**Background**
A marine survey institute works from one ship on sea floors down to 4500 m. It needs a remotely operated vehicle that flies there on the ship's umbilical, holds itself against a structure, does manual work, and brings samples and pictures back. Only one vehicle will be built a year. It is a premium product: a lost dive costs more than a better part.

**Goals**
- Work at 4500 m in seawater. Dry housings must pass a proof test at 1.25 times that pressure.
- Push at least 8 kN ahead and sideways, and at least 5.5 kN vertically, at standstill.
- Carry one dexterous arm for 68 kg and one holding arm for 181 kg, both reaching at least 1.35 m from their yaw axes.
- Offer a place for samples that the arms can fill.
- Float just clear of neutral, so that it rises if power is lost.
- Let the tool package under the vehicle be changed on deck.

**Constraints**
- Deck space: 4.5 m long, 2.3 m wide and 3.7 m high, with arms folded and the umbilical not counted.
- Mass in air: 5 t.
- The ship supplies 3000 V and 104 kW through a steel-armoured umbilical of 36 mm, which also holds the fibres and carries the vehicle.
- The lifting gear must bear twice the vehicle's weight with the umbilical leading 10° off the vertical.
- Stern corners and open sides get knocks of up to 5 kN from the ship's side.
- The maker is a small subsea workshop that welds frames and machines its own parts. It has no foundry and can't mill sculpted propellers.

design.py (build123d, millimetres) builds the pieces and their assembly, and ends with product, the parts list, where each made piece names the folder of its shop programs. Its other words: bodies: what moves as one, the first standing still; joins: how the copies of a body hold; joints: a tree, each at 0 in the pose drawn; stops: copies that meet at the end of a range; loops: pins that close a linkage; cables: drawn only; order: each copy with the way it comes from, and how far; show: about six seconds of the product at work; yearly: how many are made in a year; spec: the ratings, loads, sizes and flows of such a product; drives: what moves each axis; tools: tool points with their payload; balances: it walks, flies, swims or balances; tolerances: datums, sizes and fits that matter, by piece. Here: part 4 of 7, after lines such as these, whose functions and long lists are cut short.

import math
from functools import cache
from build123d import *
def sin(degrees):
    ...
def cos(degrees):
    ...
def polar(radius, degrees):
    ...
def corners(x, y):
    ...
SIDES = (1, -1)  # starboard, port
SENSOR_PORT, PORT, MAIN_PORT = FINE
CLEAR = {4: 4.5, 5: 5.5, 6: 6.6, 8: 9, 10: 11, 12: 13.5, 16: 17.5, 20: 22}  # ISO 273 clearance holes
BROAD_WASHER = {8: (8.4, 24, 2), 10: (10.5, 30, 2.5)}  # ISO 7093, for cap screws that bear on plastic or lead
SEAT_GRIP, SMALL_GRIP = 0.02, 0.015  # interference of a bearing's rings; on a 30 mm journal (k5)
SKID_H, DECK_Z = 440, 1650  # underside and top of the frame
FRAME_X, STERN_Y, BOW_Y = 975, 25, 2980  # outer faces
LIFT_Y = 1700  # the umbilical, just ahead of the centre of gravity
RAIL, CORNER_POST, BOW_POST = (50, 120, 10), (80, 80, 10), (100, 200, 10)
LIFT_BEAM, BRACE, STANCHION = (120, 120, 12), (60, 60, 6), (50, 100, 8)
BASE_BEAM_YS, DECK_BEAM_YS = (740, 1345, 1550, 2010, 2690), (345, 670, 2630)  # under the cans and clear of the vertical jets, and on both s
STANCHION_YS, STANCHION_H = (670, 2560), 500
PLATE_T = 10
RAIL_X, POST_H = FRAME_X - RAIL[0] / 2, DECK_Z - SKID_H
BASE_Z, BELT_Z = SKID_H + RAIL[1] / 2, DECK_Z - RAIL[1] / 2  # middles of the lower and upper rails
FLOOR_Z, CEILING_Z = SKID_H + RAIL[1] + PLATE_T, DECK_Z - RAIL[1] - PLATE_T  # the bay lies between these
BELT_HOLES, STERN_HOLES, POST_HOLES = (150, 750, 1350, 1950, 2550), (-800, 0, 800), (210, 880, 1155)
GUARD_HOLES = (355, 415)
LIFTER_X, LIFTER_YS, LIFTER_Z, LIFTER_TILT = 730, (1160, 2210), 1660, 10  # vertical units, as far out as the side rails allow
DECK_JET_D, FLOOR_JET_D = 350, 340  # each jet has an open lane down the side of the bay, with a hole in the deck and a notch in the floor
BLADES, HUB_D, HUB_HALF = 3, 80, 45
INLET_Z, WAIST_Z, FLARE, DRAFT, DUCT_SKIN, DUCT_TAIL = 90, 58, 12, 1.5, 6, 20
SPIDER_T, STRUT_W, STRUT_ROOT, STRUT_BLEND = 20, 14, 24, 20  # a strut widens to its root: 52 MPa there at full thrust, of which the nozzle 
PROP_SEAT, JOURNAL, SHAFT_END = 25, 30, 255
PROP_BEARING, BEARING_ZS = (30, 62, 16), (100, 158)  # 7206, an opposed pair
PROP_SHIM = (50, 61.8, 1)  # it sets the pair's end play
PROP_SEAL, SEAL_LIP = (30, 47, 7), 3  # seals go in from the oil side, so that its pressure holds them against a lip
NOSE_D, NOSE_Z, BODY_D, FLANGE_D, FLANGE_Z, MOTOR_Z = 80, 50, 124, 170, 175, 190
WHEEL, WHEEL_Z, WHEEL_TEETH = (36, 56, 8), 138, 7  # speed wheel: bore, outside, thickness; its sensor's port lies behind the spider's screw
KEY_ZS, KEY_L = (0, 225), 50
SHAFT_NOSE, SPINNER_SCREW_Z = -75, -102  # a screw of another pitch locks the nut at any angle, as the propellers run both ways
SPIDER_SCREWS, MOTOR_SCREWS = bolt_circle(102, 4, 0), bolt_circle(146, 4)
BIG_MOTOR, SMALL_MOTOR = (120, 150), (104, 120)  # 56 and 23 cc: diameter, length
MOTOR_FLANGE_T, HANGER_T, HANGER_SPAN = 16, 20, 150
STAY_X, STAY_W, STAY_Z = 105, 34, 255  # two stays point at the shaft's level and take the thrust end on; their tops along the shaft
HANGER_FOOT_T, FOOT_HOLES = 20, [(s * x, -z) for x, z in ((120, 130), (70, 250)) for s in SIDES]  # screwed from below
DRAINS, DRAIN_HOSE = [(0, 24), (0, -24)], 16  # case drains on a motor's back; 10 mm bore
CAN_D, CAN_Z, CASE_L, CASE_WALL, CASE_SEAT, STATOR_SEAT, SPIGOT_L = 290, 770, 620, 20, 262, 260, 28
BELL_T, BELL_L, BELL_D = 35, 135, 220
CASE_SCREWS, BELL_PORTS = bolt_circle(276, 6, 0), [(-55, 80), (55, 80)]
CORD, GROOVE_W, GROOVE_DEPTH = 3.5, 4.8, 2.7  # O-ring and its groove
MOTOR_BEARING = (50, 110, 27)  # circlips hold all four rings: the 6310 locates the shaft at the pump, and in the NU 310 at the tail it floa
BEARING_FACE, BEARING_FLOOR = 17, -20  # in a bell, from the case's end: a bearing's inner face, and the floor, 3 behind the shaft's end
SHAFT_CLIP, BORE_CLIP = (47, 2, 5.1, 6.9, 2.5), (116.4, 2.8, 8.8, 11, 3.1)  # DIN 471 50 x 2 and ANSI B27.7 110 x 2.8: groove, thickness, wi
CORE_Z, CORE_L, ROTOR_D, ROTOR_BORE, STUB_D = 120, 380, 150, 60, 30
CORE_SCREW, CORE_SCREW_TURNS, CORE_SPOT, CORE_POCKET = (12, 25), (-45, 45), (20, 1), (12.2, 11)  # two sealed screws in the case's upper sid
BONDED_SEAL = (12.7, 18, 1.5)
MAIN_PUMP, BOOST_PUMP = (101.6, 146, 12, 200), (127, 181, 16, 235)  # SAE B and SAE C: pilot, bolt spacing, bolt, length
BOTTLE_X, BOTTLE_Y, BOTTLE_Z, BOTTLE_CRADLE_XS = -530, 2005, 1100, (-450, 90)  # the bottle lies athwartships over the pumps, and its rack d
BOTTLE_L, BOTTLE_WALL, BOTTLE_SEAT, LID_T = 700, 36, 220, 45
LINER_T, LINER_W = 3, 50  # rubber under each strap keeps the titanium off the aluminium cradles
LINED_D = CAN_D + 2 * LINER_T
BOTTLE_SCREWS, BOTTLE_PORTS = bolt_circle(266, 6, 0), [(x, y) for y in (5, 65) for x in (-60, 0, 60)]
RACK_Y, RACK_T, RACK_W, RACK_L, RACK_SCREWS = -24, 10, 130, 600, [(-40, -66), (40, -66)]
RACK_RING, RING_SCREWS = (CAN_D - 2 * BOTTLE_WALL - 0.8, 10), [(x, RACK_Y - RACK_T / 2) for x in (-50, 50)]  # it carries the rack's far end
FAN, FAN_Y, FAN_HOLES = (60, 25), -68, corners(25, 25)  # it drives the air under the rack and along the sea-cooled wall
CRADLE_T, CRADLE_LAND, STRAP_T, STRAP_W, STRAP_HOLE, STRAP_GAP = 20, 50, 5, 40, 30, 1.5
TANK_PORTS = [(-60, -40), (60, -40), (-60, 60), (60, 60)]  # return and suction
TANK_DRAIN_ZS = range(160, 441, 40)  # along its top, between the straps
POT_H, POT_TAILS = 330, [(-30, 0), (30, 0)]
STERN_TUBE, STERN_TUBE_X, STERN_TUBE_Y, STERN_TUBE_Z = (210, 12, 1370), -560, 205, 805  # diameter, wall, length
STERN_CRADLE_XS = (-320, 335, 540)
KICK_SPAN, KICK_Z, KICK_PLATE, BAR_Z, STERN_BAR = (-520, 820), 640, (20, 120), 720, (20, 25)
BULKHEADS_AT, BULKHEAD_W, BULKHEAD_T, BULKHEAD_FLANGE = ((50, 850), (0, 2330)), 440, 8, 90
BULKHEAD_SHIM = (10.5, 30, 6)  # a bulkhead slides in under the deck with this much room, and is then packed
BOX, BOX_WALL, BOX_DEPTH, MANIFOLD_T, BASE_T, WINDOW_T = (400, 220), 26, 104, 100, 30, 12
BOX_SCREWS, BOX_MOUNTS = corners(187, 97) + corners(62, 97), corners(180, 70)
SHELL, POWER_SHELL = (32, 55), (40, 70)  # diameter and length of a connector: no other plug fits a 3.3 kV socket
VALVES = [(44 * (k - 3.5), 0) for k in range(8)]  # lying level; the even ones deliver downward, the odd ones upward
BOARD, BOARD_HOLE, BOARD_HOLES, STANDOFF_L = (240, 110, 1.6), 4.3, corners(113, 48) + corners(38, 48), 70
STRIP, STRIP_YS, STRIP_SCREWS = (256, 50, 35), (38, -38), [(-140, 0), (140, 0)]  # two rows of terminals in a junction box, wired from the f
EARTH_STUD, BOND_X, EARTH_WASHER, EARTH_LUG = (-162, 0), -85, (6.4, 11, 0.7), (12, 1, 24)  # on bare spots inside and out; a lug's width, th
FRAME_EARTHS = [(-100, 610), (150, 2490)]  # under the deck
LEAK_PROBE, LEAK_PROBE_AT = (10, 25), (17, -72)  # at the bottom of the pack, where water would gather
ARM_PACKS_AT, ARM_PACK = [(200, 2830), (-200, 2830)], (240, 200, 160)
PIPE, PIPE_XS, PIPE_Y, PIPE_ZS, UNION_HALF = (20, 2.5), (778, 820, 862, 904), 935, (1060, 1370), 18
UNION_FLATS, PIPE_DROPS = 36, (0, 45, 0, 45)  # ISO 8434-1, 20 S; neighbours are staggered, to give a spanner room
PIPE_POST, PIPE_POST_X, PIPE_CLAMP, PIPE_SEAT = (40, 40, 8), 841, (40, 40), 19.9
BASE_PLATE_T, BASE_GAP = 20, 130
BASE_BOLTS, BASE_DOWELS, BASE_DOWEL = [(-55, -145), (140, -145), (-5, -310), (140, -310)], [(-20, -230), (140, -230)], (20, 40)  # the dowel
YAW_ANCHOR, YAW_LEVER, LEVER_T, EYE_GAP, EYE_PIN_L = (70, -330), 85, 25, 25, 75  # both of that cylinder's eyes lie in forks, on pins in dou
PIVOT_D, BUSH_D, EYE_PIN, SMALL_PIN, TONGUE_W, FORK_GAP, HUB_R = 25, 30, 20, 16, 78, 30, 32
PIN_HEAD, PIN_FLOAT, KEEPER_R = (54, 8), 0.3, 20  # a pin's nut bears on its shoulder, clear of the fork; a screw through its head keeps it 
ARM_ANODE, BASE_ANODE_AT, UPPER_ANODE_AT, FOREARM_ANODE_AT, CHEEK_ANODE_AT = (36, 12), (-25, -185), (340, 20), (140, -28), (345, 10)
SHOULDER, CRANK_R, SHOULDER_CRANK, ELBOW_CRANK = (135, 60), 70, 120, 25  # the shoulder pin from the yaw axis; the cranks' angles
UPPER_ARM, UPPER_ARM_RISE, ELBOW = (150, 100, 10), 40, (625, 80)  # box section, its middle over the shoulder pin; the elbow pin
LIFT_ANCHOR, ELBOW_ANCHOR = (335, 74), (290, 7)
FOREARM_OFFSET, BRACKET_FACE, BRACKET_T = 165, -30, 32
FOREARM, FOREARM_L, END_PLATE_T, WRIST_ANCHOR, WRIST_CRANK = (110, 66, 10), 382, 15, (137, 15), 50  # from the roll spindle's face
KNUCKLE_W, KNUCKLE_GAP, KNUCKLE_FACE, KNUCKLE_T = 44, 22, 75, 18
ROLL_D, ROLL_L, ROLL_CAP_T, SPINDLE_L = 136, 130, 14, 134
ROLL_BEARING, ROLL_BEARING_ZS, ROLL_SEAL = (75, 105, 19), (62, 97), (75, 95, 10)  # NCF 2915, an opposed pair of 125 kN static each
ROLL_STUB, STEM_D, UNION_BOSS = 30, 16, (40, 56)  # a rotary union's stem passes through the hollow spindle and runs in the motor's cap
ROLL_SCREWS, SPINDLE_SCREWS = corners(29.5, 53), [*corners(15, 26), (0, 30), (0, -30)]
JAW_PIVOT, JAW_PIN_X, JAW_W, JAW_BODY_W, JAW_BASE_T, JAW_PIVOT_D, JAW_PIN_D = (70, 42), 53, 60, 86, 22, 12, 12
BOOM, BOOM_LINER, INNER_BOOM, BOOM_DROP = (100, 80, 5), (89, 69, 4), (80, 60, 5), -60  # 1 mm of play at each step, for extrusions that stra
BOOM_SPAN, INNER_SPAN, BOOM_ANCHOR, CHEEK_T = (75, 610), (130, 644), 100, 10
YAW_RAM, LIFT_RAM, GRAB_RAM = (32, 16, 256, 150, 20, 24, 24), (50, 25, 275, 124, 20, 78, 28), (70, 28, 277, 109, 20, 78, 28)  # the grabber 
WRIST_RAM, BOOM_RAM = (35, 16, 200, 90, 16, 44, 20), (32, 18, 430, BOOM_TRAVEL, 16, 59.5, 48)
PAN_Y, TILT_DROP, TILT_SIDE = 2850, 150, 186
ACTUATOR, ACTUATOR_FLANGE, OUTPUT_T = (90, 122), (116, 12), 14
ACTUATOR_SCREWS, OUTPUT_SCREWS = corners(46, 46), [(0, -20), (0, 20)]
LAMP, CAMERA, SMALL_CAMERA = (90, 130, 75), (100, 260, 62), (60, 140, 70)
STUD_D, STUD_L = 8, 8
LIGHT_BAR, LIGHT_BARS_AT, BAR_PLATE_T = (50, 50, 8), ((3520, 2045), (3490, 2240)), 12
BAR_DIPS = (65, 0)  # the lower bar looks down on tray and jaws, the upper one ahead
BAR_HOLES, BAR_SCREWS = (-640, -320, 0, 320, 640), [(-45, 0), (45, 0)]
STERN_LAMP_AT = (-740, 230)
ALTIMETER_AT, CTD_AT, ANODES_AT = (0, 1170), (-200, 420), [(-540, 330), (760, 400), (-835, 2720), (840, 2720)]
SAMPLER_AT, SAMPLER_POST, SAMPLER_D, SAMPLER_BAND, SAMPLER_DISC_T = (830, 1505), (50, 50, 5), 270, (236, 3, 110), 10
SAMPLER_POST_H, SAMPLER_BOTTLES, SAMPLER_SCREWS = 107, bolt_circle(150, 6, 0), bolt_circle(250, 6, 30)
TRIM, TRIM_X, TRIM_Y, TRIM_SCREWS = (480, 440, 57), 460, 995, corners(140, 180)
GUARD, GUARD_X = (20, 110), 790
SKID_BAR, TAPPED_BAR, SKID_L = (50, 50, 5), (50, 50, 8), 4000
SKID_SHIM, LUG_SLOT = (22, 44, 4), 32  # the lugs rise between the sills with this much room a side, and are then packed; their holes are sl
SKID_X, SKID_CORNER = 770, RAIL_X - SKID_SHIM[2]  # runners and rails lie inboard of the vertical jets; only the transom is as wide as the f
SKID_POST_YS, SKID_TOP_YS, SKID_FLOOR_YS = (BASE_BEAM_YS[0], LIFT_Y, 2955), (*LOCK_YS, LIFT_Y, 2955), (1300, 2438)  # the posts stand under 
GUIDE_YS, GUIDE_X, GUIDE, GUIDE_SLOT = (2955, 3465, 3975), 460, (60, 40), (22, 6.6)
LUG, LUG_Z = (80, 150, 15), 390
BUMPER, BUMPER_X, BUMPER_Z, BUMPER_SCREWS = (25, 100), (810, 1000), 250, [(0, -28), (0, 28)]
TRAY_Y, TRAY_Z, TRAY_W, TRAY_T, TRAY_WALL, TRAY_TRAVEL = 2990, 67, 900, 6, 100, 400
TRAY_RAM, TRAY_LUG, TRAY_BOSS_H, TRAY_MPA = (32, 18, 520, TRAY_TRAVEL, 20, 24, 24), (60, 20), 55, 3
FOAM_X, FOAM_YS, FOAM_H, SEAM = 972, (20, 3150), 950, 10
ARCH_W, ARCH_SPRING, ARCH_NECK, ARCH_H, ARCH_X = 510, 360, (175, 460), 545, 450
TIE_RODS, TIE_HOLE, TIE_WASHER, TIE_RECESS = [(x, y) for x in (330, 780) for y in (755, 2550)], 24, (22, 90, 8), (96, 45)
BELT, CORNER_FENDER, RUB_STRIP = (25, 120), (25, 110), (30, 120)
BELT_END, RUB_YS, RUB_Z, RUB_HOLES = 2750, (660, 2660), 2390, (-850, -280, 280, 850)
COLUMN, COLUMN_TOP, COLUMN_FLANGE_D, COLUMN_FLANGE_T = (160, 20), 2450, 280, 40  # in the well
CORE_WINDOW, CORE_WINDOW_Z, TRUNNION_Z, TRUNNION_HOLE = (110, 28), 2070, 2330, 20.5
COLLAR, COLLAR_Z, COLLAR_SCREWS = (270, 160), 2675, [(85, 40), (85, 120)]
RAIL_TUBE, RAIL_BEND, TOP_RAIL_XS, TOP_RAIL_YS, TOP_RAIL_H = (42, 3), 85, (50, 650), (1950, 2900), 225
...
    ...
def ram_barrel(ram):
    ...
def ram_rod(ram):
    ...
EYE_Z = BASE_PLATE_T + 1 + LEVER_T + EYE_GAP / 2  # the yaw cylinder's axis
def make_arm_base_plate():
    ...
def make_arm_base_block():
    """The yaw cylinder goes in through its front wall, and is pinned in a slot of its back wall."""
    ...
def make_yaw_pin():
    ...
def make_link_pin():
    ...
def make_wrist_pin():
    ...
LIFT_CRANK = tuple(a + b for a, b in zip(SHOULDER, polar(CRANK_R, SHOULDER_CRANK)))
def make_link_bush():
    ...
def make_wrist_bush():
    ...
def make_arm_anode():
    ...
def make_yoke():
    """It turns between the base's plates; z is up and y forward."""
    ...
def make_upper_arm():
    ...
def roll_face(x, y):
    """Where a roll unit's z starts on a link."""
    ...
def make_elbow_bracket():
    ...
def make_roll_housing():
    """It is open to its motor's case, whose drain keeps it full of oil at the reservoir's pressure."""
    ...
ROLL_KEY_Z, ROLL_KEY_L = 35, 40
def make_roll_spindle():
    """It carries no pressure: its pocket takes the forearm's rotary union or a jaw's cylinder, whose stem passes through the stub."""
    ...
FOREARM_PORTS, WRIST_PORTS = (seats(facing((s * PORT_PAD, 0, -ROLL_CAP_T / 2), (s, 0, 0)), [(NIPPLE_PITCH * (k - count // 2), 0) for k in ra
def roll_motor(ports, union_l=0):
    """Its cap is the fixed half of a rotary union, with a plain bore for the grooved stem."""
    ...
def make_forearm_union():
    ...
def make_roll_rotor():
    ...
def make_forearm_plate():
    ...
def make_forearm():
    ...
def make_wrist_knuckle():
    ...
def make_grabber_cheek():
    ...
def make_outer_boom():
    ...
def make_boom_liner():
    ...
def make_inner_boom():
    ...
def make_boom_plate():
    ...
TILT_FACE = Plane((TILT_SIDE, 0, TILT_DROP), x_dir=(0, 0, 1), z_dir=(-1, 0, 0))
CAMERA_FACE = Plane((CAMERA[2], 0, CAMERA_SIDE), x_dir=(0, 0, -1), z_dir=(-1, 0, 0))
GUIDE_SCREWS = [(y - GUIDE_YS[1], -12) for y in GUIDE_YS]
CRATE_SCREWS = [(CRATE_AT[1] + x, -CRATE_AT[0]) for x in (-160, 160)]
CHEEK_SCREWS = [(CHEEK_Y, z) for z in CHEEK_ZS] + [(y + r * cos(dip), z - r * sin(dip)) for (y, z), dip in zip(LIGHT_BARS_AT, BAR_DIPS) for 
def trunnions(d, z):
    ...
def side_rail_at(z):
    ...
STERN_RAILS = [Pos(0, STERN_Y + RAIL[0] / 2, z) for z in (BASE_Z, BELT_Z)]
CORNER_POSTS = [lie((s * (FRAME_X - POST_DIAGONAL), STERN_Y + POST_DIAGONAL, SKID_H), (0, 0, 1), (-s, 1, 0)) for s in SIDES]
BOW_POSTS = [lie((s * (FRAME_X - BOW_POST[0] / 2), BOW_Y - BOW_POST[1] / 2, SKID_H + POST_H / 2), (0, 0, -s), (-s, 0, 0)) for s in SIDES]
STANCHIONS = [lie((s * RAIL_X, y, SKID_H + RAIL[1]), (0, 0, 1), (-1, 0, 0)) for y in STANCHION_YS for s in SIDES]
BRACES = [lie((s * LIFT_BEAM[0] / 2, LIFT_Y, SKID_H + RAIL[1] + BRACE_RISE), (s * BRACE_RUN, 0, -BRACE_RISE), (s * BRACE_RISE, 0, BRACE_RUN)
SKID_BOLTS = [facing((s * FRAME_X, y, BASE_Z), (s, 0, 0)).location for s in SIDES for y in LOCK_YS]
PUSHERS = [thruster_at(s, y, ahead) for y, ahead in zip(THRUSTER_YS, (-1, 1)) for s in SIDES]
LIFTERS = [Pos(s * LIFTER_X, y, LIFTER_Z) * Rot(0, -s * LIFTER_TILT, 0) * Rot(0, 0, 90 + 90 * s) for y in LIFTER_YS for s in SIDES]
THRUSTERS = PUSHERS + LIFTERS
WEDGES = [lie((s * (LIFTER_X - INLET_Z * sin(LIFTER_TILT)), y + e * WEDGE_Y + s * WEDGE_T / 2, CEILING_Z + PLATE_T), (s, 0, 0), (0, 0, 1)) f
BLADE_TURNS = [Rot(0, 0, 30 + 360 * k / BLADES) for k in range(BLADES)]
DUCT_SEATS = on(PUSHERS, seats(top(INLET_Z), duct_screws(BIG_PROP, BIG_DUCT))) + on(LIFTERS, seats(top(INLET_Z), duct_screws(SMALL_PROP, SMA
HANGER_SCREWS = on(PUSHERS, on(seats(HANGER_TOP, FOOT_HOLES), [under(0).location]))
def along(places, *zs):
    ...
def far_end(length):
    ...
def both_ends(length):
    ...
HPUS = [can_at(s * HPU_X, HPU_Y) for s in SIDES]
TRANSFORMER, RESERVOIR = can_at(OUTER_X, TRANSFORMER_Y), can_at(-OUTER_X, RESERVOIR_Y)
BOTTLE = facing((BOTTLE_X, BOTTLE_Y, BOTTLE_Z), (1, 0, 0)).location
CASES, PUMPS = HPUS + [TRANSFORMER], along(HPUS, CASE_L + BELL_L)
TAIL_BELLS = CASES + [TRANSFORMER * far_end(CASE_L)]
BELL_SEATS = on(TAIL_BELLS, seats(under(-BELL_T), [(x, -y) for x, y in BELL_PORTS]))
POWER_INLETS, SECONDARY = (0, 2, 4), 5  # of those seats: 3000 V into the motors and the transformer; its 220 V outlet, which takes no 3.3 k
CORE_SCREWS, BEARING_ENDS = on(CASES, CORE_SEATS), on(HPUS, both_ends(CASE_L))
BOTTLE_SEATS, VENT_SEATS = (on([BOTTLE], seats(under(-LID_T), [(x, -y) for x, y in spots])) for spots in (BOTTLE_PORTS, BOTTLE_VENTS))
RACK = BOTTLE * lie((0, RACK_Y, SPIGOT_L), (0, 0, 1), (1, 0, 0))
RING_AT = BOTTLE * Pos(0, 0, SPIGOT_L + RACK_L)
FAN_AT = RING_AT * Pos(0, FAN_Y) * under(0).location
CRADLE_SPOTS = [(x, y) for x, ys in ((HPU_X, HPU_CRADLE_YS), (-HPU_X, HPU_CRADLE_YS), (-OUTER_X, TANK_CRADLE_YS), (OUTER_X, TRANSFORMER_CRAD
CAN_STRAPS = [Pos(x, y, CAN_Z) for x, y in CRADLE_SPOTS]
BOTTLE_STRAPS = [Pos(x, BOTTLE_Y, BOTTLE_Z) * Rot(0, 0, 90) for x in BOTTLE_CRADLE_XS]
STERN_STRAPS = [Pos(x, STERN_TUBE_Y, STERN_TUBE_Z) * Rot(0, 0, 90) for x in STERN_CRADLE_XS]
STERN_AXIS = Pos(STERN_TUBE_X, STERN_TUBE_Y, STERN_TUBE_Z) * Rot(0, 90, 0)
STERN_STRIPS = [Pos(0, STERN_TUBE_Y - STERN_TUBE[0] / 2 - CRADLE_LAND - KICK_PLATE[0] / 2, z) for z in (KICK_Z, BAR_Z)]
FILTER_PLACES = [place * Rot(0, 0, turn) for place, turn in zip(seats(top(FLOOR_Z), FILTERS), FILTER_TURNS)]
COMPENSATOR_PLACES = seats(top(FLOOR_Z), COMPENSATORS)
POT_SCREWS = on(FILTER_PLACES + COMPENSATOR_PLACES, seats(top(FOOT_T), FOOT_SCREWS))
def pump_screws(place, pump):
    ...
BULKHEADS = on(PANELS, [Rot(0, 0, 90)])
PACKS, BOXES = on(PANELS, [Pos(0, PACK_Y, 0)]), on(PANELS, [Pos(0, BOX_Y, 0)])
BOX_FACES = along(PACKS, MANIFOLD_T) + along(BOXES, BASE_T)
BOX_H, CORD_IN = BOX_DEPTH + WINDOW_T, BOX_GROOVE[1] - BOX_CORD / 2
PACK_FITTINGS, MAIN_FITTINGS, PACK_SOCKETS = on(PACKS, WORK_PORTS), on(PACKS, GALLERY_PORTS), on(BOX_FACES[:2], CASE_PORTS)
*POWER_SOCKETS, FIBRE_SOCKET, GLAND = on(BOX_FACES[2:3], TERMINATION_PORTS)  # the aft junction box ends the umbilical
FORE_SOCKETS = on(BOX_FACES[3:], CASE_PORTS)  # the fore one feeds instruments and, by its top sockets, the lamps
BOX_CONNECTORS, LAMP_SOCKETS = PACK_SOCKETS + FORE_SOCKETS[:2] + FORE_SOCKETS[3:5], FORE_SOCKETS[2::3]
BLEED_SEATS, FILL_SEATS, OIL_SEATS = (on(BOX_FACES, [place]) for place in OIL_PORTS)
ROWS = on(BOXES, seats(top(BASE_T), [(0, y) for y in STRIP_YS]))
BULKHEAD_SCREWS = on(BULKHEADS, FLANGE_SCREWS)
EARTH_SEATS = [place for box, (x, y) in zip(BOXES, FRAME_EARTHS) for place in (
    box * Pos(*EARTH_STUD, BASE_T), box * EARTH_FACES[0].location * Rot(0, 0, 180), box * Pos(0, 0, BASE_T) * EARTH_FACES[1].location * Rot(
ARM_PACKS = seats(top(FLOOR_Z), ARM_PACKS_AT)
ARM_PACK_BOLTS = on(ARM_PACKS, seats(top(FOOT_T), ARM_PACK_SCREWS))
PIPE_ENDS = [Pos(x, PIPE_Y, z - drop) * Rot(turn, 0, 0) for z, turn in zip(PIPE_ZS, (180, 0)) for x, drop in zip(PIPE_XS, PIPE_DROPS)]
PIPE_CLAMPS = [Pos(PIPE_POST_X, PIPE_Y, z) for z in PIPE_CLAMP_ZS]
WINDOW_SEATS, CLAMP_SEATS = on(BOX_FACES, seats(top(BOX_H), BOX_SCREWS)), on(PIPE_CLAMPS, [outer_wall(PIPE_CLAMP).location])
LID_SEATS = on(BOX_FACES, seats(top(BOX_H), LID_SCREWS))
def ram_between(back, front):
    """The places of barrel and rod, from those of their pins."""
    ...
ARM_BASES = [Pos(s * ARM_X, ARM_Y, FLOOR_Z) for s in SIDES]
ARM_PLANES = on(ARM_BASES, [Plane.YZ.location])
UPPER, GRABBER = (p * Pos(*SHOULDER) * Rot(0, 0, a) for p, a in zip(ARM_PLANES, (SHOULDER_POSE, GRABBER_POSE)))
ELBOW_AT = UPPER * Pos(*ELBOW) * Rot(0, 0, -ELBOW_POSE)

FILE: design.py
FORE = ELBOW_AT * Pos(BRACKET_FACE + ROLL_CAP_T + SPINDLE_L, FOREARM_OFFSET)
WRIST, BOOM_AT = FORE * Pos(FOREARM_L, 0), GRABBER * Pos(0, BOOM_DROP)
ROLLS = [ELBOW_AT * roll_face(BRACKET_FACE + ROLL_CAP_T, FOREARM_OFFSET).location, WRIST * roll_face(KNUCKLE_FACE + ROLL_CAP_T, 0).location, BOOM_AT * roll_face(INNER_SPAN[1] + END_PLATE_T + ROLL_CAP_T, 0).location]
HANDS = on(along(ROLLS[1:], SPINDLE_L), [roll_face(0, 0).location.inverse()])
JAWS = on(HANDS, [Rot(turn, 0, 0) * Pos(*JAW_PIVOT) for turn in (0, 180)])
YAW_RAMS = [ram_between(p * Pos(*YAW_ANCHOR, EYE_Z), p * Pos(YAW_LEVER, 0, EYE_Z)) for p in ARM_BASES]
LIFT_RAMS = [ram_between(UPPER * Pos(*LIFT_ANCHOR), ARM_PLANES[0] * Pos(*LIFT_CRANK)), ram_between(UPPER * Pos(*ELBOW_ANCHOR), ELBOW_AT * Pos(*polar(CRANK_R, ELBOW_CRANK)))]
GRAB_RAMS = ram_between(GRABBER * Pos(*LIFT_ANCHOR), ARM_PLANES[1] * Pos(*LIFT_CRANK))
WRIST_RAMS = ram_between(FORE * Pos(*WRIST_ANCHOR), WRIST * Pos(0, WRIST_CRANK))
BOOM_RAMS = [BOOM_AT * Pos(BOOM_ANCHOR, 0), BOOM_AT * Pos(BOOM_ANCHOR + BOOM_RAM[2], 0)]
LINK_PIVOTS = [UPPER, GRABBER, ELBOW_AT]
BASE_H = BASE_GAP + 2 * BASE_PLATE_T
ARM_BOLTS = on(ARM_BASES, seats(top(BASE_H), BASE_BOLTS))
YAW_PINS, WRIST_PIN = on(ARM_BASES, [Pos(0, 0, BASE_H) * Rot(0, 0, -90)]), FORE * Pos(FOREARM_L, 0, FOREARM[1] / 2) * Rot(0, 0, 180)
LINK_PINS = along([UPPER, GRABBER, UPPER * Pos(*ELBOW) * Rot(0, 0, 180)], UPPER_ARM[1] / 2)
PIN_NUTS = [place * under(-grip - PIN_FLOAT).location for pins, grip in ((YAW_PINS, BASE_H), (LINK_PINS, UPPER_ARM[1]), ([WRIST_PIN], FOREARM[1])) for place in pins]
ARM_ANODES = on(ARM_BASES, [Pos(*BASE_ANODE_AT, BASE_H)]) + [UPPER * Pos(*UPPER_ANODE_AT, UPPER_ARM[1] / 2), FORE * Pos(*FOREARM_ANODE_AT, FOREARM[1] / 2), GRABBER * Pos(*CHEEK_ANODE_AT, BOOM[1] / 2 + CHEEK_T)]
ROLL_BOLTS = [on([p], seats(under(-ROLL_CAP_T - t), ROLL_SCREWS)) for p, t in zip(ROLLS, (BRACKET_T, KNUCKLE_T, END_PLATE_T))]

PAN = Plane((0, PAN_Y, CEILING_Z), x_dir=(-1, 0, 0), z_dir=(0, 0, -1)).location
PAN_BRACKET = PAN * Pos(0, 0, ACTUATOR[1] + OUTPUT_T)
TILT = PAN_BRACKET * TILT_FACE.location
CAMERA_BRACKET = TILT * Pos(0, 0, ACTUATOR[1] + OUTPUT_T)
MAIN_CAMERA = lie((CAMERA_BRACKET * CAMERA_FACE.location).position, (1, 0, 0), (0, 1, 0))
ACTUATOR_BOLTS = on([PAN, TILT], seats(top(ACTUATOR_FLANGE[1]), ACTUATOR_SCREWS))
LIGHT_BARS = [Pos(0, y, z) * Rot(-dip, 0, 0) * Rot(0, turn, 0) for (y, z), dip, turn in zip(LIGHT_BARS_AT, BAR_DIPS, (180, 0))]
BAR_SEATS = on(LIGHT_BARS, seats(top(LIGHT_BAR[1] / 2), [(x, 0) for x in BAR_HOLES]))
BAR_PLATES = [Pos(0, y, z) * Rot(-dip, 0, 0) * facing((s * (FRAME_X - BAR_PLATE_T), 0, 0), (s, 0, 0)).location for (y, z), dip in zip(LIGHT_BARS_AT, BAR_DIPS) for s in SIDES]
STERN_LAMP = Pos(*STERN_LAMP_AT, CEILING_Z) * Rot(180, 0, 0) * Rot(0, 0, -15)
BOW_LAMPS = [BAR_SEATS[k] for k in (0, 1, 3, 4, 5, 9)]
ALTIMETER, CTD = Pos(*ALTIMETER_AT, FLOOR_Z - PLATE_T) * Rot(180, 0, 0), Pos(*CTD_AT, FLOOR_Z)
SAMPLER = Pos(*SAMPLER_AT, FLOOR_Z + SAMPLER_POST_H + SAMPLER_DISC_T)
SIDE_GUARDS = [Pos(s * RAIL_X, STANCHION_YS[0] - (STANCHION[1] + GUARD[0]) / 2, SKID_H + RAIL[1] + sum(GUARD_HOLES) / 2) * Rot(0, 90 - 90 * s, 0) for s in SIDES]
TRIMS = [Pos(s * TRIM_X, TRIM_Y) * under(FLOOR_Z - PLATE_T).location for s in SIDES]
TRIM_SEATS = on(TRIMS, seats(top(TRIM[2]), TRIM_SCREWS))
GUARD_SEATS = on(SIDE_GUARDS, seats(outer_wall(GUARD), [(0, z - sum(GUARD_HOLES) / 2) for z in GUARD_HOLES]))


def with_ports(lamps):
    return on(lamps, [facing((0, LAMP[1] / 2 - 5, LAMP[2]), (0, 1, 0)).location])


def lengthwise(x, z, y=0):
    return Pos(x, y, z) * Rot(0, 0, 90)


def skid_post_at(x, y):
    return Pos(x, y, SKID_BAR[1]) * lie((0, 0, 0), (0, 0, 1), (-1, 0, 0))


SKID_LOW, SKID_HIGH = SKID_BAR[1] / 2, SKID_H - SKID_BAR[1] / 2
GUIDES = [Pos(s * GUIDE_X, GUIDE_YS[1], SKID_BAR[1] + GUIDE[1] / 2) * Rot(0, 0, 90 * s) for s in SIDES]
BUMPERS = [Pos(s * SKID_CORNER, STERN_Y - BUMPER[0] / 2, BUMPER_Z) * Rot(0, 90 - 90 * s, 0) for s in SIDES]
TRAY = lengthwise(0, TRAY_Z, TRAY_Y)
TRAY_EYE_Z = SKID_BAR[1] + TRAY_BOSS_H
TRAY_EYES = [Pos(0, SKID_FLOOR_YS[1] + y, TRAY_EYE_Z) for y in (0, TRAY_RAM[2])]
TRAY_RAMS = on(TRAY_EYES, [Pos(0, 0, 12.5) * Rot(0, 0, 90)])
BUMPER_SEATS, GUIDE_SEATS = on(BUMPERS, seats(outer_wall(BUMPER), BUMPER_SCREWS)), on(GUIDES, seats(top(GUIDE[1] / 2), GUIDE_SCREWS))
CRATE_SEATS = on([TRAY], seats(top(TRAY_T + 6), CRATE_SCREWS))
SKID_NUTS = on(SKID_BOLTS, [under(-RAIL[0] - SKID_SHIM[2] - LUG[2]).location])


ROOF_Z = DECK_Z + FOAM_H


def outside(places, section, strip):
    return on(places, [Pos(0, -(section[0] + strip[0]) / 2, 0)])


def sunk(places, section, holes):
    return on(places, seats(outer_wall(section), [(x, 0) for x in holes]))


TIES = [Pos(s * x, y, ROOF_Z - TIE_RECESS[1]) for s in SIDES for x, y in TIE_RODS]
STERN_BELTS, SIDE_BELTS, CORNER_FENDERS = outside(STERN_RAILS, RAIL, BELT), outside(side_rail_at(BELT_Z), RAIL, BELT), outside(CORNER_POSTS, CORNER_POST, CORNER_FENDER)
RUB_STRIPS = [Pos(s * (FOAM_X + RUB_STRIP[0] / 2), sum(RUB_YS) / 2, RUB_Z) * Rot(0, 0, 90 * s) for s in SIDES]
FENDER_SCREWS = sunk(STERN_BELTS, BELT, STERN_HOLES) + sunk(SIDE_BELTS, BELT, BELT_HOLES) + sunk(CORNER_FENDERS, CORNER_FENDER, POST_HOLES)
RUB_SCREWS = sunk(RUB_STRIPS, RUB_STRIP, RUB_HOLES)
CHEEK_BOLTS = [facing((s * (FRAME_X + BELT[0]), y, z), (s, 0, 0)).location for s in SIDES for y, z in CHEEK_SCREWS]
FOOT_BARS = [Pos(0, y, ROOF_Z) for y in TOP_RAIL_YS]
ROOF_INSERTS = on(FOOT_BARS, [Pos(x, 0, 0) for x in FOOT_BAR_SCREWS])
BEACON_SEATS = on(FOOT_BARS, [Pos(x, 0, FOOT_BAR_T) * Rot(0, 0, 180) for x in BEACON_XS])
TOP_CAMERA, TOP_LAMP = BEACON_SEATS[0], BEACON_SEATS[2]
COLLARS = [Pos(0, LIFT_Y, COLLAR_Z) * Rot(0, 0, turn) for turn in (0, 180)]
COLLAR_BOLTS = on(COLLARS, seats(facing((0, -45.5, 0), (0, -1, 0)), COLLAR_SCREWS))
TRUNNIONS = on([Pos(0, LIFT_Y, 0)], trunnions(COLUMN[0], TRUNNION_Z))


# Where hoses and cables end; z points out of the port.
PACK_TIPS, MAIN_TIPS, OIL_TIPS = along(PACK_FITTINGS, 32), along(MAIN_FITTINGS, 32), along(OIL_SEATS, 32)
BOX_TIPS, FORE_TIPS, BOTTLE_TIPS, (FIBRE_TIP,) = (along(places, SHELL[1]) for places in (PACK_SOCKETS, FORE_SOCKETS, BOTTLE_SEATS, [FIBRE_SOCKET]))
*POWER_TIPS, GLAND_TIP = along([*POWER_SOCKETS, GLAND], POWER_SHELL[1])
EARTH_TIPS = on(EARTH_SEATS, [facing((EARTH_LUG[2], 0, EARTH_WASHER[2] + 3.5), (1, 0, 0)).location])
BELL_TIPS = [place * Pos(0, 0, POWER_SHELL[1] if k in POWER_INLETS else SHELL[1] if k == SECONDARY else 32) for k, place in enumerate(BELL_SEATS)]
MOTOR_TIPS = [p for units, size in ((PUSHERS, BIG_MOTOR), (LIFTERS, SMALL_MOTOR)) for p in on(units, seats(top(MOTOR_Z + size[1] + 26), [(-22, 0), (22, 0)]))]
SPEED_TIPS, PIPE_TIPS, POT_TIPS = on(THRUSTERS, [SENSOR_FACE.offset(26).location]), along(PIPE_ENDS, UNION_HALF), on(COMPENSATOR_PLACES, seats(top(POT_H + 30), POT_TAILS))
PUMP_TIPS = on(PUMPS[:1], pump_ports(MAIN_PUMP)) + on(PUMPS[1:], pump_ports(BOOST_PUMP))
DRAIN_TIPS = [on([unit], seats(top(MOTOR_Z + size[1] + 20), DRAINS)) for units, size in ((PUSHERS, BIG_MOTOR), (LIFTERS, SMALL_MOTOR)) for unit in units]
PUMP_DRAINS, TANK_DRAINS = on(PUMPS, [PUMP_DRAIN.offset(20).location]), on([RESERVOIR], [facing((0, CAN_D / 2 + 20, z), (0, 1, 0)).location for z in TANK_DRAIN_ZS])
REGULATORS = on(PUMPS, [facing((0, 115, 120), (0, 1, 0)).location])
TANK_TIPS = on([RESERVOIR], seats(under(-25), TANK_PORTS))
FILTER_TIPS = on(FILTER_PLACES, [facing((0, s * 82, 430), (0, s, 0)).location for s in SIDES])
FEED_TIPS = on(ARM_PACKS, seats(facing((0, -ARM_PACK[1] / 2 - 25, ARM_PACK[2] / 2), (0, -1, 0)), ARM_PACK_FEEDS))
WORK_TIPS = [on([pack], seats(top(ARM_PACK[2] + 20), sorted(ARM_PACK_PORTS, key=lambda p: s * p[0] + p[1] * 0.9))) for pack, s in zip(ARM_PACKS, SIDES)]
SIGNAL_TIPS = on(ARM_PACKS, seats(top(ARM_PACK[2] + 20), corners(4, 4)))


def flank(place, radius, z, turn):
    """A port in the side of a round body."""
    return place * Rot(0, 0, turn) * facing((0, radius, z), (0, 1, 0)).location


def socket(place, size, x=0):
    return place * facing((x, -size[1] / 2 - 22, size[2]), (0, -1, 0)).location


def share(tip, k, count=3):
    """One of three or four small cables in a connector."""
    return tip * Pos(*polar(4.8, 360 * k / count))


def at(body, place, *points):
    return [(body, (place * Pos(*p)).position) for p in points]


def jets(z):
    """Where the vertical thrusters' axes pass a height."""
    return [(s * round(LIFTER_X + (LIFTER_Z - z) * sin(LIFTER_TILT) / cos(LIFTER_TILT)), y) for s in SIDES for y in LIFTER_YS]


# Holes in the floor and the deck: (diameter, places). Those of a thread's size are tapped.
FLOOR_HOLES = [(8, plan(POT_SCREWS + ARM_PACK_BOLTS)), (10, plan([p for p in BULKHEAD_SCREWS if p.position.Z < CAN_Z] + TRIM_SEATS)), (STUD_D, [ALTIMETER_AT, CTD_AT, *ANODES_AT]), (CLEAR[16], plan(ARM_BOLTS)),
               (FLOOR_JET_D, jets(FLOOR_Z))]
DECK_HOLES = [(8, plan(ACTUATOR_BOLTS[:4])), (10, plan([p for p in BULKHEAD_SCREWS if p.position.Z > CAN_Z])), (CLEAR[10], plan(HANGER_SCREWS)), (STUD_D, [STERN_LAMP_AT]), (6, FRAME_EARTHS), (CLEAR[20], plan(TIES)),
              (DECK_JET_D, jets(CEILING_Z)), (80, [(s * (ARCH_X + 50), y + e * 180) for s in SIDES for y in LIFTER_YS for e in SIDES])]


if __name__ == "__main__":
    assembly = Compound(children=[
        *each(make_sill(), side_rail_at(BASE_Z)),  # Sill
        *each(make_sill_sleeve(), on(SKID_BOLTS, [Pos(0, 0, -RAIL[0])])),  # Sill sleeve
        *each(make_side_rail(), side_rail_at(BELT_Z)),  # Side rail
        *each(make_stern_rail(), STERN_RAILS),  # Stern rail
        *each(make_bow_rail(), [Pos(0, BOW_Y - RAIL[0] / 2, z) for z in (BASE_Z, BELT_Z)]),  # Bow rail
        *each(make_cross_beam(), [Pos(0, y, BASE_Z) for y in BASE_BEAM_YS] + [Pos(0, y, BELT_Z) for y in DECK_BEAM_YS]),  # Cross beam
        *each(make_lift_beam(), [Pos(0, LIFT_Y, z) for z in (BASE_Z, BELT_Z)]),  # Lift beam
        Pos(0, LIFT_Y, SKID_H + RAIL[1]) * Rot(0, -90, 0) * make_king_post(),  # King post-1
        lengthwise(0, BELT_Z, SPINES[0][0]) * make_aft_spine(),  # Aft spine-1
        lengthwise(0, BELT_Z, SPINES[1][0]) * make_fore_spine(),  # Fore spine-1
        *each(make_brace(), BRACES),  # Brace
        *each(make_corner_post(), CORNER_POSTS),  # Corner post
        *each(make_bow_post(), BOW_POSTS),  # Bow post
        *each(make_guard_stanchion(), STANCHIONS[:2]),  # Guard stanchion
        *each(make_stanchion(), STANCHIONS[2:]),  # Stanchion
        Pos(0, LIFT_Y, DECK_Z) * make_lift_pad(),  # Lift pad-1
        Pos(0, 0, FLOOR_Z - PLATE_T) * make_aft_floor(),  # Aft floor-1
        Pos(0, 0, FLOOR_Z - PLATE_T) * make_fore_floor(),  # Fore floor-1
        Pos(0, 0, CEILING_Z) * make_aft_deck(),  # Aft deck-1
        Pos(0, 0, CEILING_Z) * make_fore_deck(),  # Fore deck-1
        *each(make_thruster_wedge(), WEDGES),  # Thruster wedge
        *each(make_hanger_pad(), on(PUSHERS, [HANGER_TOP.offset(HANGER_FOOT_T + PLATE_T).location * PAD_TURN])),  # Hanger pad
        *each(make_thruster_housing(), THRUSTERS),  # Thruster housing
        *each(make_thruster_shaft(), THRUSTERS),  # Thruster shaft
        *each(make_speed_wheel(), along(THRUSTERS, WHEEL_Z)),  # Speed wheel
        *each(make_inner_ring(PROP_BEARING), along(THRUSTERS, *BEARING_ZS)),  # Thruster bearing inner
        *each(make_outer_ring(PROP_BEARING), along(THRUSTERS, *BEARING_ZS)),  # Thruster bearing outer
        *each(make_ring(*PROP_SHIM), along(THRUSTERS, BEARING_ZS[1] + PROP_BEARING[2])),  # Thruster shim
        *each(make_ring(*PROP_SEAL), along(THRUSTERS, NOSE_Z + SEAL_LIP)),  # Thruster seal
        *each(make_key(KEY_L), on(THRUSTERS, [key_place(PROP_SEAT, z) for z in KEY_ZS])),  # Thruster key
        *each(make_speed_sensor(), on(THRUSTERS, [SENSOR_FACE.location])),  # Speed sensor
        *each(motor_case(BIG_MOTOR, DRAINS), along(PUSHERS, MOTOR_Z)),  # Large motor
        *each(make_motor_barrel(), along(PUSHERS, MOTOR_Z)),  # Large motor barrel
        *each(motor_case(SMALL_MOTOR, DRAINS[:1]), along(LIFTERS, MOTOR_Z)),  # Small motor
        *each(make_motor_barrel(), along(LIFTERS, MOTOR_Z)),  # Small motor barrel
        *each(make_cap_screw(10, 50), on(THRUSTERS, seats(top(MOTOR_Z + MOTOR_FLANGE_T), MOTOR_SCREWS))),  # Motor screw
        *each(make_thruster_hanger(), along(PUSHERS, FLANGE_Z - HANGER_T)),  # Thruster hanger
        *each(make_thruster_stay(), on(PUSHERS, [lie((s * STAY_X + HANGER_T / 2, 0, 0), (0, 0, 1), (0, 1, 0)) for s in SIDES])),  # Thruster stay
        *each(make_hanger_foot(), on(PUSHERS, [HANGER_TOP.location])),  # Hanger foot
        *each(make_thruster_ring(), along(LIFTERS, FLANGE_Z - HANGER_T)),  # Thruster ring
        *each(make_large_spider(), along(PUSHERS, INLET_Z)),  # Large spider
        *each(make_small_spider(), along(LIFTERS, INLET_Z)),  # Small spider
        *each(make_cap_screw(8, 35), on(THRUSTERS, seats(under(INLET_Z), SPIDER_SCREWS))),  # Spider screw
        *each(make_large_duct(), PUSHERS),  # Large duct
        *each(make_small_duct(), LIFTERS),  # Small duct
        *each(make_rivet_nut(), DUCT_SEATS),  # Rivet nut
        *each(make_cap_screw(8, 45), along(DUCT_SEATS, SPIDER_T)),  # Duct screw
        *each(make_propeller_hub(), THRUSTERS),  # Propeller hub
        *each(make_large_blade(), on(PUSHERS, BLADE_TURNS)),  # Large blade
        *each(make_small_blade(), on(LIFTERS, BLADE_TURNS)),  # Small blade
        *each(make_spinner(), along(THRUSTERS, -HUB_HALF)),  # Spinner
        *each(make_cap_screw(8, 40), on(THRUSTERS, [under(SPINNER_SCREW_Z).location])),  # Spinner screw
        *each(make_cap_screw(10, 50), HANGER_SCREWS),  # Hanger screw
        *each(make_cap_screw(8, 35), on(LIFTERS, seats(top(INLET_Z + SPIDER_T), WEDGE_SCREWS))),  # Wedge screw
        *each(make_can_cradle(), [Pos(x, y + CRADLE_T / 2, FLOOR_Z) * Rot(90, 0, 0) for x, y in CRADLE_SPOTS]),  # Can cradle
        *each(make_bottle_cradle(), [lie((x - CRADLE_T / 2, BOTTLE_Y, FLOOR_Z), (0, 1, 0), (0, 0, 1)) for x in BOTTLE_CRADLE_XS]),  # Bottle cradle
        *each(make_can_strap(), CAN_STRAPS),  # Can strap
        *each(make_bottle_strap(), BOTTLE_STRAPS),  # Bottle strap
        *each(make_stern_cradle(), [lie((x - CRADLE_T / 2, STERN_TUBE_Y, FLOOR_Z), (0, 1, 0), (0, 0, 1)) for x in STERN_CRADLE_XS]),  # Stern cradle
        *each(make_stern_strap(), STERN_STRAPS),  # Stern strap
        *each(make_cap_screw(8, 20), on(CAN_STRAPS, strap_screws(CAN_D)) + on(BOTTLE_STRAPS, strap_screws(LINED_D)) + on(STERN_STRAPS, strap_screws(STERN_TUBE[0]))),  # Strap screw
        *each(make_motor_case(), CASES),  # Motor case
        *each(make_tail_bell(), TAIL_BELLS),  # Tail bell
        HPUS[0] * far_end(CASE_L) * make_main_bell(),  # Main bell-1
        HPUS[1] * far_end(CASE_L) * make_boost_bell(),  # Boost bell-1
        *each(make_o_ring(CASE_SEAT - 2 * GROOVE_DEPTH, CORD), along(on(CASES, both_ends(CASE_L)), 10 + GROOVE_W / 2)),  # Case O-ring
        *each(make_cap_screw(6, 45), on(on(CASES, both_ends(CASE_L)), seats(under(-BELL_T), CASE_SCREWS))),  # Case screw
        *each(make_rotor_shaft(), HPUS),  # Rotor shaft
        *each(make_ring(ROTOR_BORE, ROTOR_D, CORE_L), along(HPUS, CORE_Z)),  # Motor rotor
        *each(make_motor_stator(), along(HPUS, CORE_Z)),  # Motor stator
        *each(make_inner_ring(MOTOR_BEARING), along(HPUS, CASE_L - BEARING_FACE)),  # Motor bearing inner
        *each(make_outer_ring(MOTOR_BEARING), along(HPUS, CASE_L - BEARING_FACE)),  # Motor bearing outer
        *each(make_inner_ring(MOTOR_BEARING), along(HPUS, BEARING_BACK)),  # Tail bearing inner
        *each(make_outer_ring(MOTOR_BEARING), along(HPUS, BEARING_BACK)),  # Tail bearing outer
        *each(circlip(SHAFT_CLIP, 1), along(BEARING_ENDS, BEARING_BACK - SHAFT_CLIP[1])),  # Shaft circlip
        *each(circlip(BORE_CLIP, -1), along(BEARING_ENDS, BEARING_FACE)),  # Bore circlip
        *each(make_ring(*BONDED_SEAL), CORE_SCREWS),  # Core seal
        *each(make_cap_screw(*CORE_SCREW), along(CORE_SCREWS, BONDED_SEAL[2])),  # Core screw
        *each(make_key(KEY_L), on(HPUS, [key_place(STUB_D, STUB_KEY_Z)])),  # Coupling key
        *each(make_coupling(), along(HPUS, STUB_Z)),  # Coupling
        PUMPS[0] * pump_case(MAIN_PUMP),  # Main pump-1
        PUMPS[0] * make_pump_rotor(),  # Main pump rotor-1
        *each(make_cap_screw(12, 45), pump_screws(PUMPS[0], MAIN_PUMP)),  # Main pump screw
        PUMPS[1] * pump_case(BOOST_PUMP),  # Boost pump-1
        PUMPS[1] * make_pump_rotor(),  # Boost pump rotor-1
        *each(make_cap_screw(16, 50), pump_screws(PUMPS[1], BOOST_PUMP)),  # Boost pump screw
        TRANSFORMER * Pos(0, 0, CORE_Z) * make_transformer(),  # Transformer-1
        *each(make_connector(POWER_SHELL), [BELL_SEATS[k] for k in POWER_INLETS] + POWER_SOCKETS),  # Power connector
        *each(make_fitting(), [BELL_SEATS[k] for k in (1, 3, 6)]),  # Can fitting
        *each(make_plug(), [BELL_SEATS[7], *BLEED_SEATS]),  # Bleed plug
        BOTTLE * make_electronics_tube(),  # Electronics tube-1
        *each(make_ring(CAN_D, LINED_D, LINER_W), along([BOTTLE], *(x - BOTTLE_X - LINER_W / 2 for x in BOTTLE_CRADLE_XS))),  # Bottle liner
        BOTTLE * make_connector_lid(),  # Connector lid-1
        BOTTLE * far_end(BOTTLE_L) * make_blind_lid(),  # Blind lid-1
        *each(make_o_ring(BOTTLE_SEAT - 2 * GROOVE_DEPTH, CORD), along(on([BOTTLE], both_ends(BOTTLE_L)), 10 + GROOVE_W / 2)),  # Lid O-ring
        *each(make_cap_screw(8, 60), on(on([BOTTLE], both_ends(BOTTLE_L)), seats(under(-LID_T), BOTTLE_SCREWS))),  # Lid screw
        *each(make_connector(), [*BOTTLE_SEATS, BELL_SEATS[SECONDARY]]),  # Lid connector
        VENT_SEATS[0] * make_plug(SENSOR_PORT, (18, 32)),  # Relief valve-1
        VENT_SEATS[1] * make_plug(SENSOR_PORT),  # Vent plug-1
        RACK * make_rack(),  # Rack-1
        *each(make_cap_screw(8, 25), on([BOTTLE], seats(top(SPIGOT_L + RACK_T), RACK_SCREWS))),  # Rack screw
        RING_AT * make_rack_ring(),  # Rack ring-1
        *each(make_cap_screw(5, 20), on([RING_AT], seats(top(RACK_RING[1]), RING_SCREWS))),  # Ring screw
        FAN_AT * make_fan(),  # Fan-1
        *each(make_cap_screw(4, 35), on([FAN_AT], seats(top(FAN[1]), FAN_HOLES))),  # Fan screw
        RACK * module(0),  # Power supply-1
        RACK * module(1),  # Fibre multiplexer-1
        RACK * module(2),  # Computer-1
        RACK * module(3),  # Gyrocompass-1
        *each(make_cap_screw(6, 20), on([RACK], seats(under(-RACK_T), MODULE_SCREWS))),  # Module screw
        RESERVOIR * make_reservoir(),  # Reservoir-1

        *each(make_filter(), FILTER_PLACES),  # Filter
        *each(make_filter_indicator(), along(FILTER_PLACES, 470)),  # Filter indicator
        *each(make_compensator(), COMPENSATOR_PLACES),  # Compensator
        *each(make_cap_screw(8, 20), POT_SCREWS),  # Pot screw
        STERN_AXIS * make_stern_tube(),  # Stern tube-1
        *each(make_stern_cap(), on([STERN_AXIS], both_ends(STERN_TUBE[2]))),  # Stern cap
        STERN_STRIPS[0] * make_kick_plate(),  # Kick plate-1
        STERN_STRIPS[1] * make_stern_bar(),  # Stern bar-1
        *each(make_sunk_screw(35), on(STERN_STRIPS, seats(outer_wall(KICK_PLATE), [(x, 0) for x in STERN_CRADLE_XS]))),  # Kick screw
        *each(make_bulkhead(), BULKHEADS),  # Bulkhead
        *each(make_ring(*BULKHEAD_SHIM), along([p for p in BULKHEAD_SCREWS if p.position.Z > CAN_Z], -BULKHEAD_T - BULKHEAD_SHIM[2])),  # Bulkhead shim
        *each(make_cap_screw(10, 25), BULKHEAD_SCREWS),  # Bulkhead screw
        *each(make_manifold(), PACKS),  # Manifold
        *each(make_box_base(), BOXES),  # Box base
        *each(make_box_wall(), BOX_FACES[:2] + BOX_FACES[3:]),  # Box wall
        BOX_FACES[2] * make_termination_wall(),  # Termination wall-1
        *each(make_box_o_ring(), along(BOX_FACES, CORD_IN, BOX_DEPTH - CORD_IN)),  # Box O-ring
        *each(make_box_window(), along(BOX_FACES, BOX_H - WINDOW_T)),  # Box window
        *each(make_ring(*BROAD_WASHER[8]), WINDOW_SEATS),  # Window washer
        *each(make_cap_screw(8, 130), on_washers(WINDOW_SEATS)),  # Window screw
        *each(make_ring(*BROAD_WASHER[8]), LID_SEATS),  # Window end washer
        *each(make_cap_screw(8, 30), on_washers(LID_SEATS)),  # Window end screw
        *each(make_cap_screw(10, 25), on(PACKS + BOXES, seats(under(-BULKHEAD_T), BOX_MOUNTS))),  # Box screw
        *each(make_connector(), BOX_CONNECTORS),  # Box connector
        *each(make_connector(), LAMP_SOCKETS),  # Lamp connector
        FIBRE_SOCKET * make_connector(),  # Fibre connector-1
        GLAND * make_connector((46, POWER_SHELL[1]), MAIN_PORT),  # Umbilical gland-1
        *each(make_plug(PORT, (24, 45)), FILL_SEATS),  # Fill coupling
        *each(make_fitting(), OIL_SEATS),  # Box fitting
        *each(make_valve(), on(PACKS, seats(top(MANIFOLD_T), VALVES))),  # Valve
        *each(make_fitting(), PACK_FITTINGS),  # Pack fitting
        *each(make_fitting(MAIN_PORT), MAIN_FITTINGS),  # Main fitting
        *each(make_standoff(), on(PACKS, seats(top(MANIFOLD_T), BOARD_HOLES))),  # Standoff
        *each(make_leak_probe(), on(PACKS, seats(top(MANIFOLD_T), [LEAK_PROBE_AT]))),  # Leak probe
        *each(make_valve_board(), along(PACKS, MANIFOLD_T + STANDOFF_L)),  # Valve board
        *each(make_cap_screw(4, 10), on(PACKS, seats(top(MANIFOLD_T + STANDOFF_L + BOARD[2]), BOARD_HOLES))),  # Board screw
        ROWS[0] * terminal_row(10, 10),  # Terminal strip-1
        ROWS[1] * terminal_row(5, 28),  # Splice tray-1
        ROWS[2] * terminal_row(5, 24),  # Lamp dimmer-1
        ROWS[3] * terminal_row(12, 24),  # Instrument switch-1
        *each(make_cap_screw(6, 16), on(ROWS, seats(top(6), STRIP_SCREWS))),  # Strip screw
        *each(make_ring(*EARTH_WASHER), EARTH_SEATS),  # Earth washer
        *each(make_earth_lug(), along(EARTH_SEATS, EARTH_WASHER[2])),  # Earth lug
        *each(make_cap_screw(6, 12), along(EARTH_SEATS, EARTH_WASHER[2] + EARTH_LUG[1])),  # Earth screw
        *each(make_arm_valve_pack(), ARM_PACKS),  # Arm valve pack
        *each(make_cap_screw(8, 20), ARM_PACK_BOLTS),  # Arm pack screw
        lie((PIPE_POST_X, PIPE_Y + (PIPE_CLAMP[0] + PIPE_POST[0]) / 2, FLOOR_Z), (0, 0, 1), (0, 1, 0)) * make_pipe_post(),  # Pipe post-1
        *each(make_pipe_clamp(), PIPE_CLAMPS),  # Pipe clamp
        *each(make_ring(*BROAD_WASHER[8]), CLAMP_SEATS),  # Pipe washer
        *each(make_cap_screw(8, 50), on_washers(CLAMP_SEATS)),  # Pipe screw
        *each(make_pipe(), [Pos(x, PIPE_Y, PIPE_ZS[0] - drop) for x, drop in zip(PIPE_XS, PIPE_DROPS)]),  # Pipe
        *each(make_pipe_union(), PIPE_ENDS),  # Pipe union
        *each(make_arm_base_plate(), along(ARM_BASES, 0, BASE_PLATE_T + BASE_GAP)),  # Arm base plate
        *each(make_arm_base_block(), along(ARM_BASES, BASE_PLATE_T)),  # Arm base block
        *each(make_dowel(*BASE_DOWEL, SMALL_GRIP), on(along(ARM_BASES, 0, BASE_H - BASE_DOWEL[1]), seats(top(0), BASE_DOWELS))),  # Base dowel
        *each(make_cap_screw(16, 210), ARM_BOLTS),  # Arm bolt
        *each(make_nut(16), on(ARM_BOLTS, [under(-BASE_H - PLATE_T).location])),  # Arm nut
        *each(make_yoke(), ARM_BASES),  # Yoke
        *each(make_yaw_pin(), YAW_PINS),  # Yaw pin
        *each(make_link_pin(), LINK_PINS),  # Link pin
        WRIST_PIN * make_wrist_pin(),  # Wrist pin-1
        *each(make_nut(20), PIN_NUTS),  # Pin nut
        *each(make_cap_screw(6, 16), on([*YAW_PINS, *LINK_PINS, WRIST_PIN], [Pos(KEEPER_R, 0, PIN_HEAD[1])])),  # Keeper screw
        *each(make_link_bush(), on(along(ARM_BASES, BASE_PLATE_T + 1), both_ends(BASE_GAP - 2)) + on(along(LINK_PIVOTS, -TONGUE_W / 2), both_ends(TONGUE_W))),  # Link bush
        *each(make_wrist_bush(), on(along([WRIST], -KNUCKLE_W / 2), both_ends(KNUCKLE_W))),  # Wrist bush
        *each(make_arm_anode(), ARM_ANODES),  # Arm anode
        *each(ram_barrel(YAW_RAM), [p[0] for p in YAW_RAMS]),  # Yaw cylinder
        *each(ram_rod(YAW_RAM), [p[1] for p in YAW_RAMS]),  # Yaw rod
        *each(make_dowel(EYE_PIN, EYE_PIN_L), along([p for ram in YAW_RAMS for p in ram], -EYE_PIN_L / 2)),  # Yaw eye pin
        *each(ram_barrel(LIFT_RAM), [p[0] for p in LIFT_RAMS]),  # Lift cylinder
        *each(ram_rod(LIFT_RAM), [p[1] for p in LIFT_RAMS]),  # Lift rod
        GRAB_RAMS[0] * ram_barrel(GRAB_RAM),  # Grabber cylinder-1
        GRAB_RAMS[1] * ram_rod(GRAB_RAM),  # Grabber rod-1
        WRIST_RAMS[0] * ram_barrel(WRIST_RAM),  # Wrist cylinder-1
        WRIST_RAMS[1] * ram_rod(WRIST_RAM),  # Wrist rod-1
        BOOM_RAMS[0] * ram_barrel(BOOM_RAM),  # Boom cylinder-1
        BOOM_RAMS[1] * ram_rod(BOOM_RAM),  # Boom rod-1
        *each(make_dowel(EYE_PIN, 100), along([p[0] for p in (*LIFT_RAMS, GRAB_RAMS)], -50)),  # Anchor pin
        *each(make_dowel(EYE_PIN, 75), along([p[1] for p in (*LIFT_RAMS, GRAB_RAMS)], -37.5)),  # Crank pin
        WRIST_RAMS[0] * Pos(0, 0, -32.5) * make_dowel(SMALL_PIN, 65),  # Wrist anchor pin-1
        WRIST_RAMS[1] * Pos(0, 0, -22) * make_dowel(SMALL_PIN, 44),  # Wrist crank pin-1
        BOOM_RAMS[0] * Pos(0, 0, -40) * make_dowel(SMALL_PIN, 80),  # Boom anchor pin-1
        BOOM_RAMS[1] * Pos(0, 0, -30) * make_dowel(SMALL_PIN, 60),  # Boom rod pin-1
        UPPER * make_upper_arm(),  # Upper arm-1
        ELBOW_AT * make_elbow_bracket(),  # Elbow bracket-1
        ROLLS[0] * Pos(0, 0, SPINDLE_L) * make_forearm_plate(),  # Forearm plate-1
        FORE * make_forearm(),  # Forearm-1
        WRIST * make_wrist_knuckle(),  # Wrist knuckle-1
        *each(make_grabber_cheek(), along([GRABBER], -BOOM[1] / 2 - CHEEK_T, BOOM[1] / 2)),  # Grabber cheek
        BOOM_AT * make_outer_boom(),  # Outer boom-1
        BOOM_AT * make_boom_liner(),  # Boom liner-1
        BOOM_AT * make_inner_boom(),  # Inner boom-1
        BOOM_AT * roll_face(INNER_SPAN[1], 0).location * make_boom_plate(),  # Boom plate-1
        *each(make_roll_housing(), ROLLS),  # Roll housing
        *each(make_roll_spindle(), ROLLS),  # Roll spindle
        *each(make_inner_ring(ROLL_BEARING), along(ROLLS, *ROLL_BEARING_ZS)),  # Roll bearing inner
        *each(make_outer_ring(ROLL_BEARING), along(ROLLS, *ROLL_BEARING_ZS)),  # Roll bearing outer
        *each(make_ring(*ROLL_SEAL), along(ROLLS, ROLL_L - SEAL_LIP - ROLL_SEAL[2])),  # Roll seal
        *each(make_key(ROLL_KEY_L), on(ROLLS, [key_place(ROLL_STUB, ROLL_KEY_Z)])),  # Roll key
        ROLLS[0] * roll_motor(FOREARM_PORTS, UNION_BOSS[1]),  # Forearm actuator-1
        ROLLS[0] * make_roll_rotor(),  # Forearm vane-1
        *each(roll_motor(WRIST_PORTS), ROLLS[1:]),  # Wrist motor
        *each(make_roll_rotor(), ROLLS[1:]),  # Wrist gerotor
        ROLLS[0] * make_forearm_union(),  # Forearm union-1
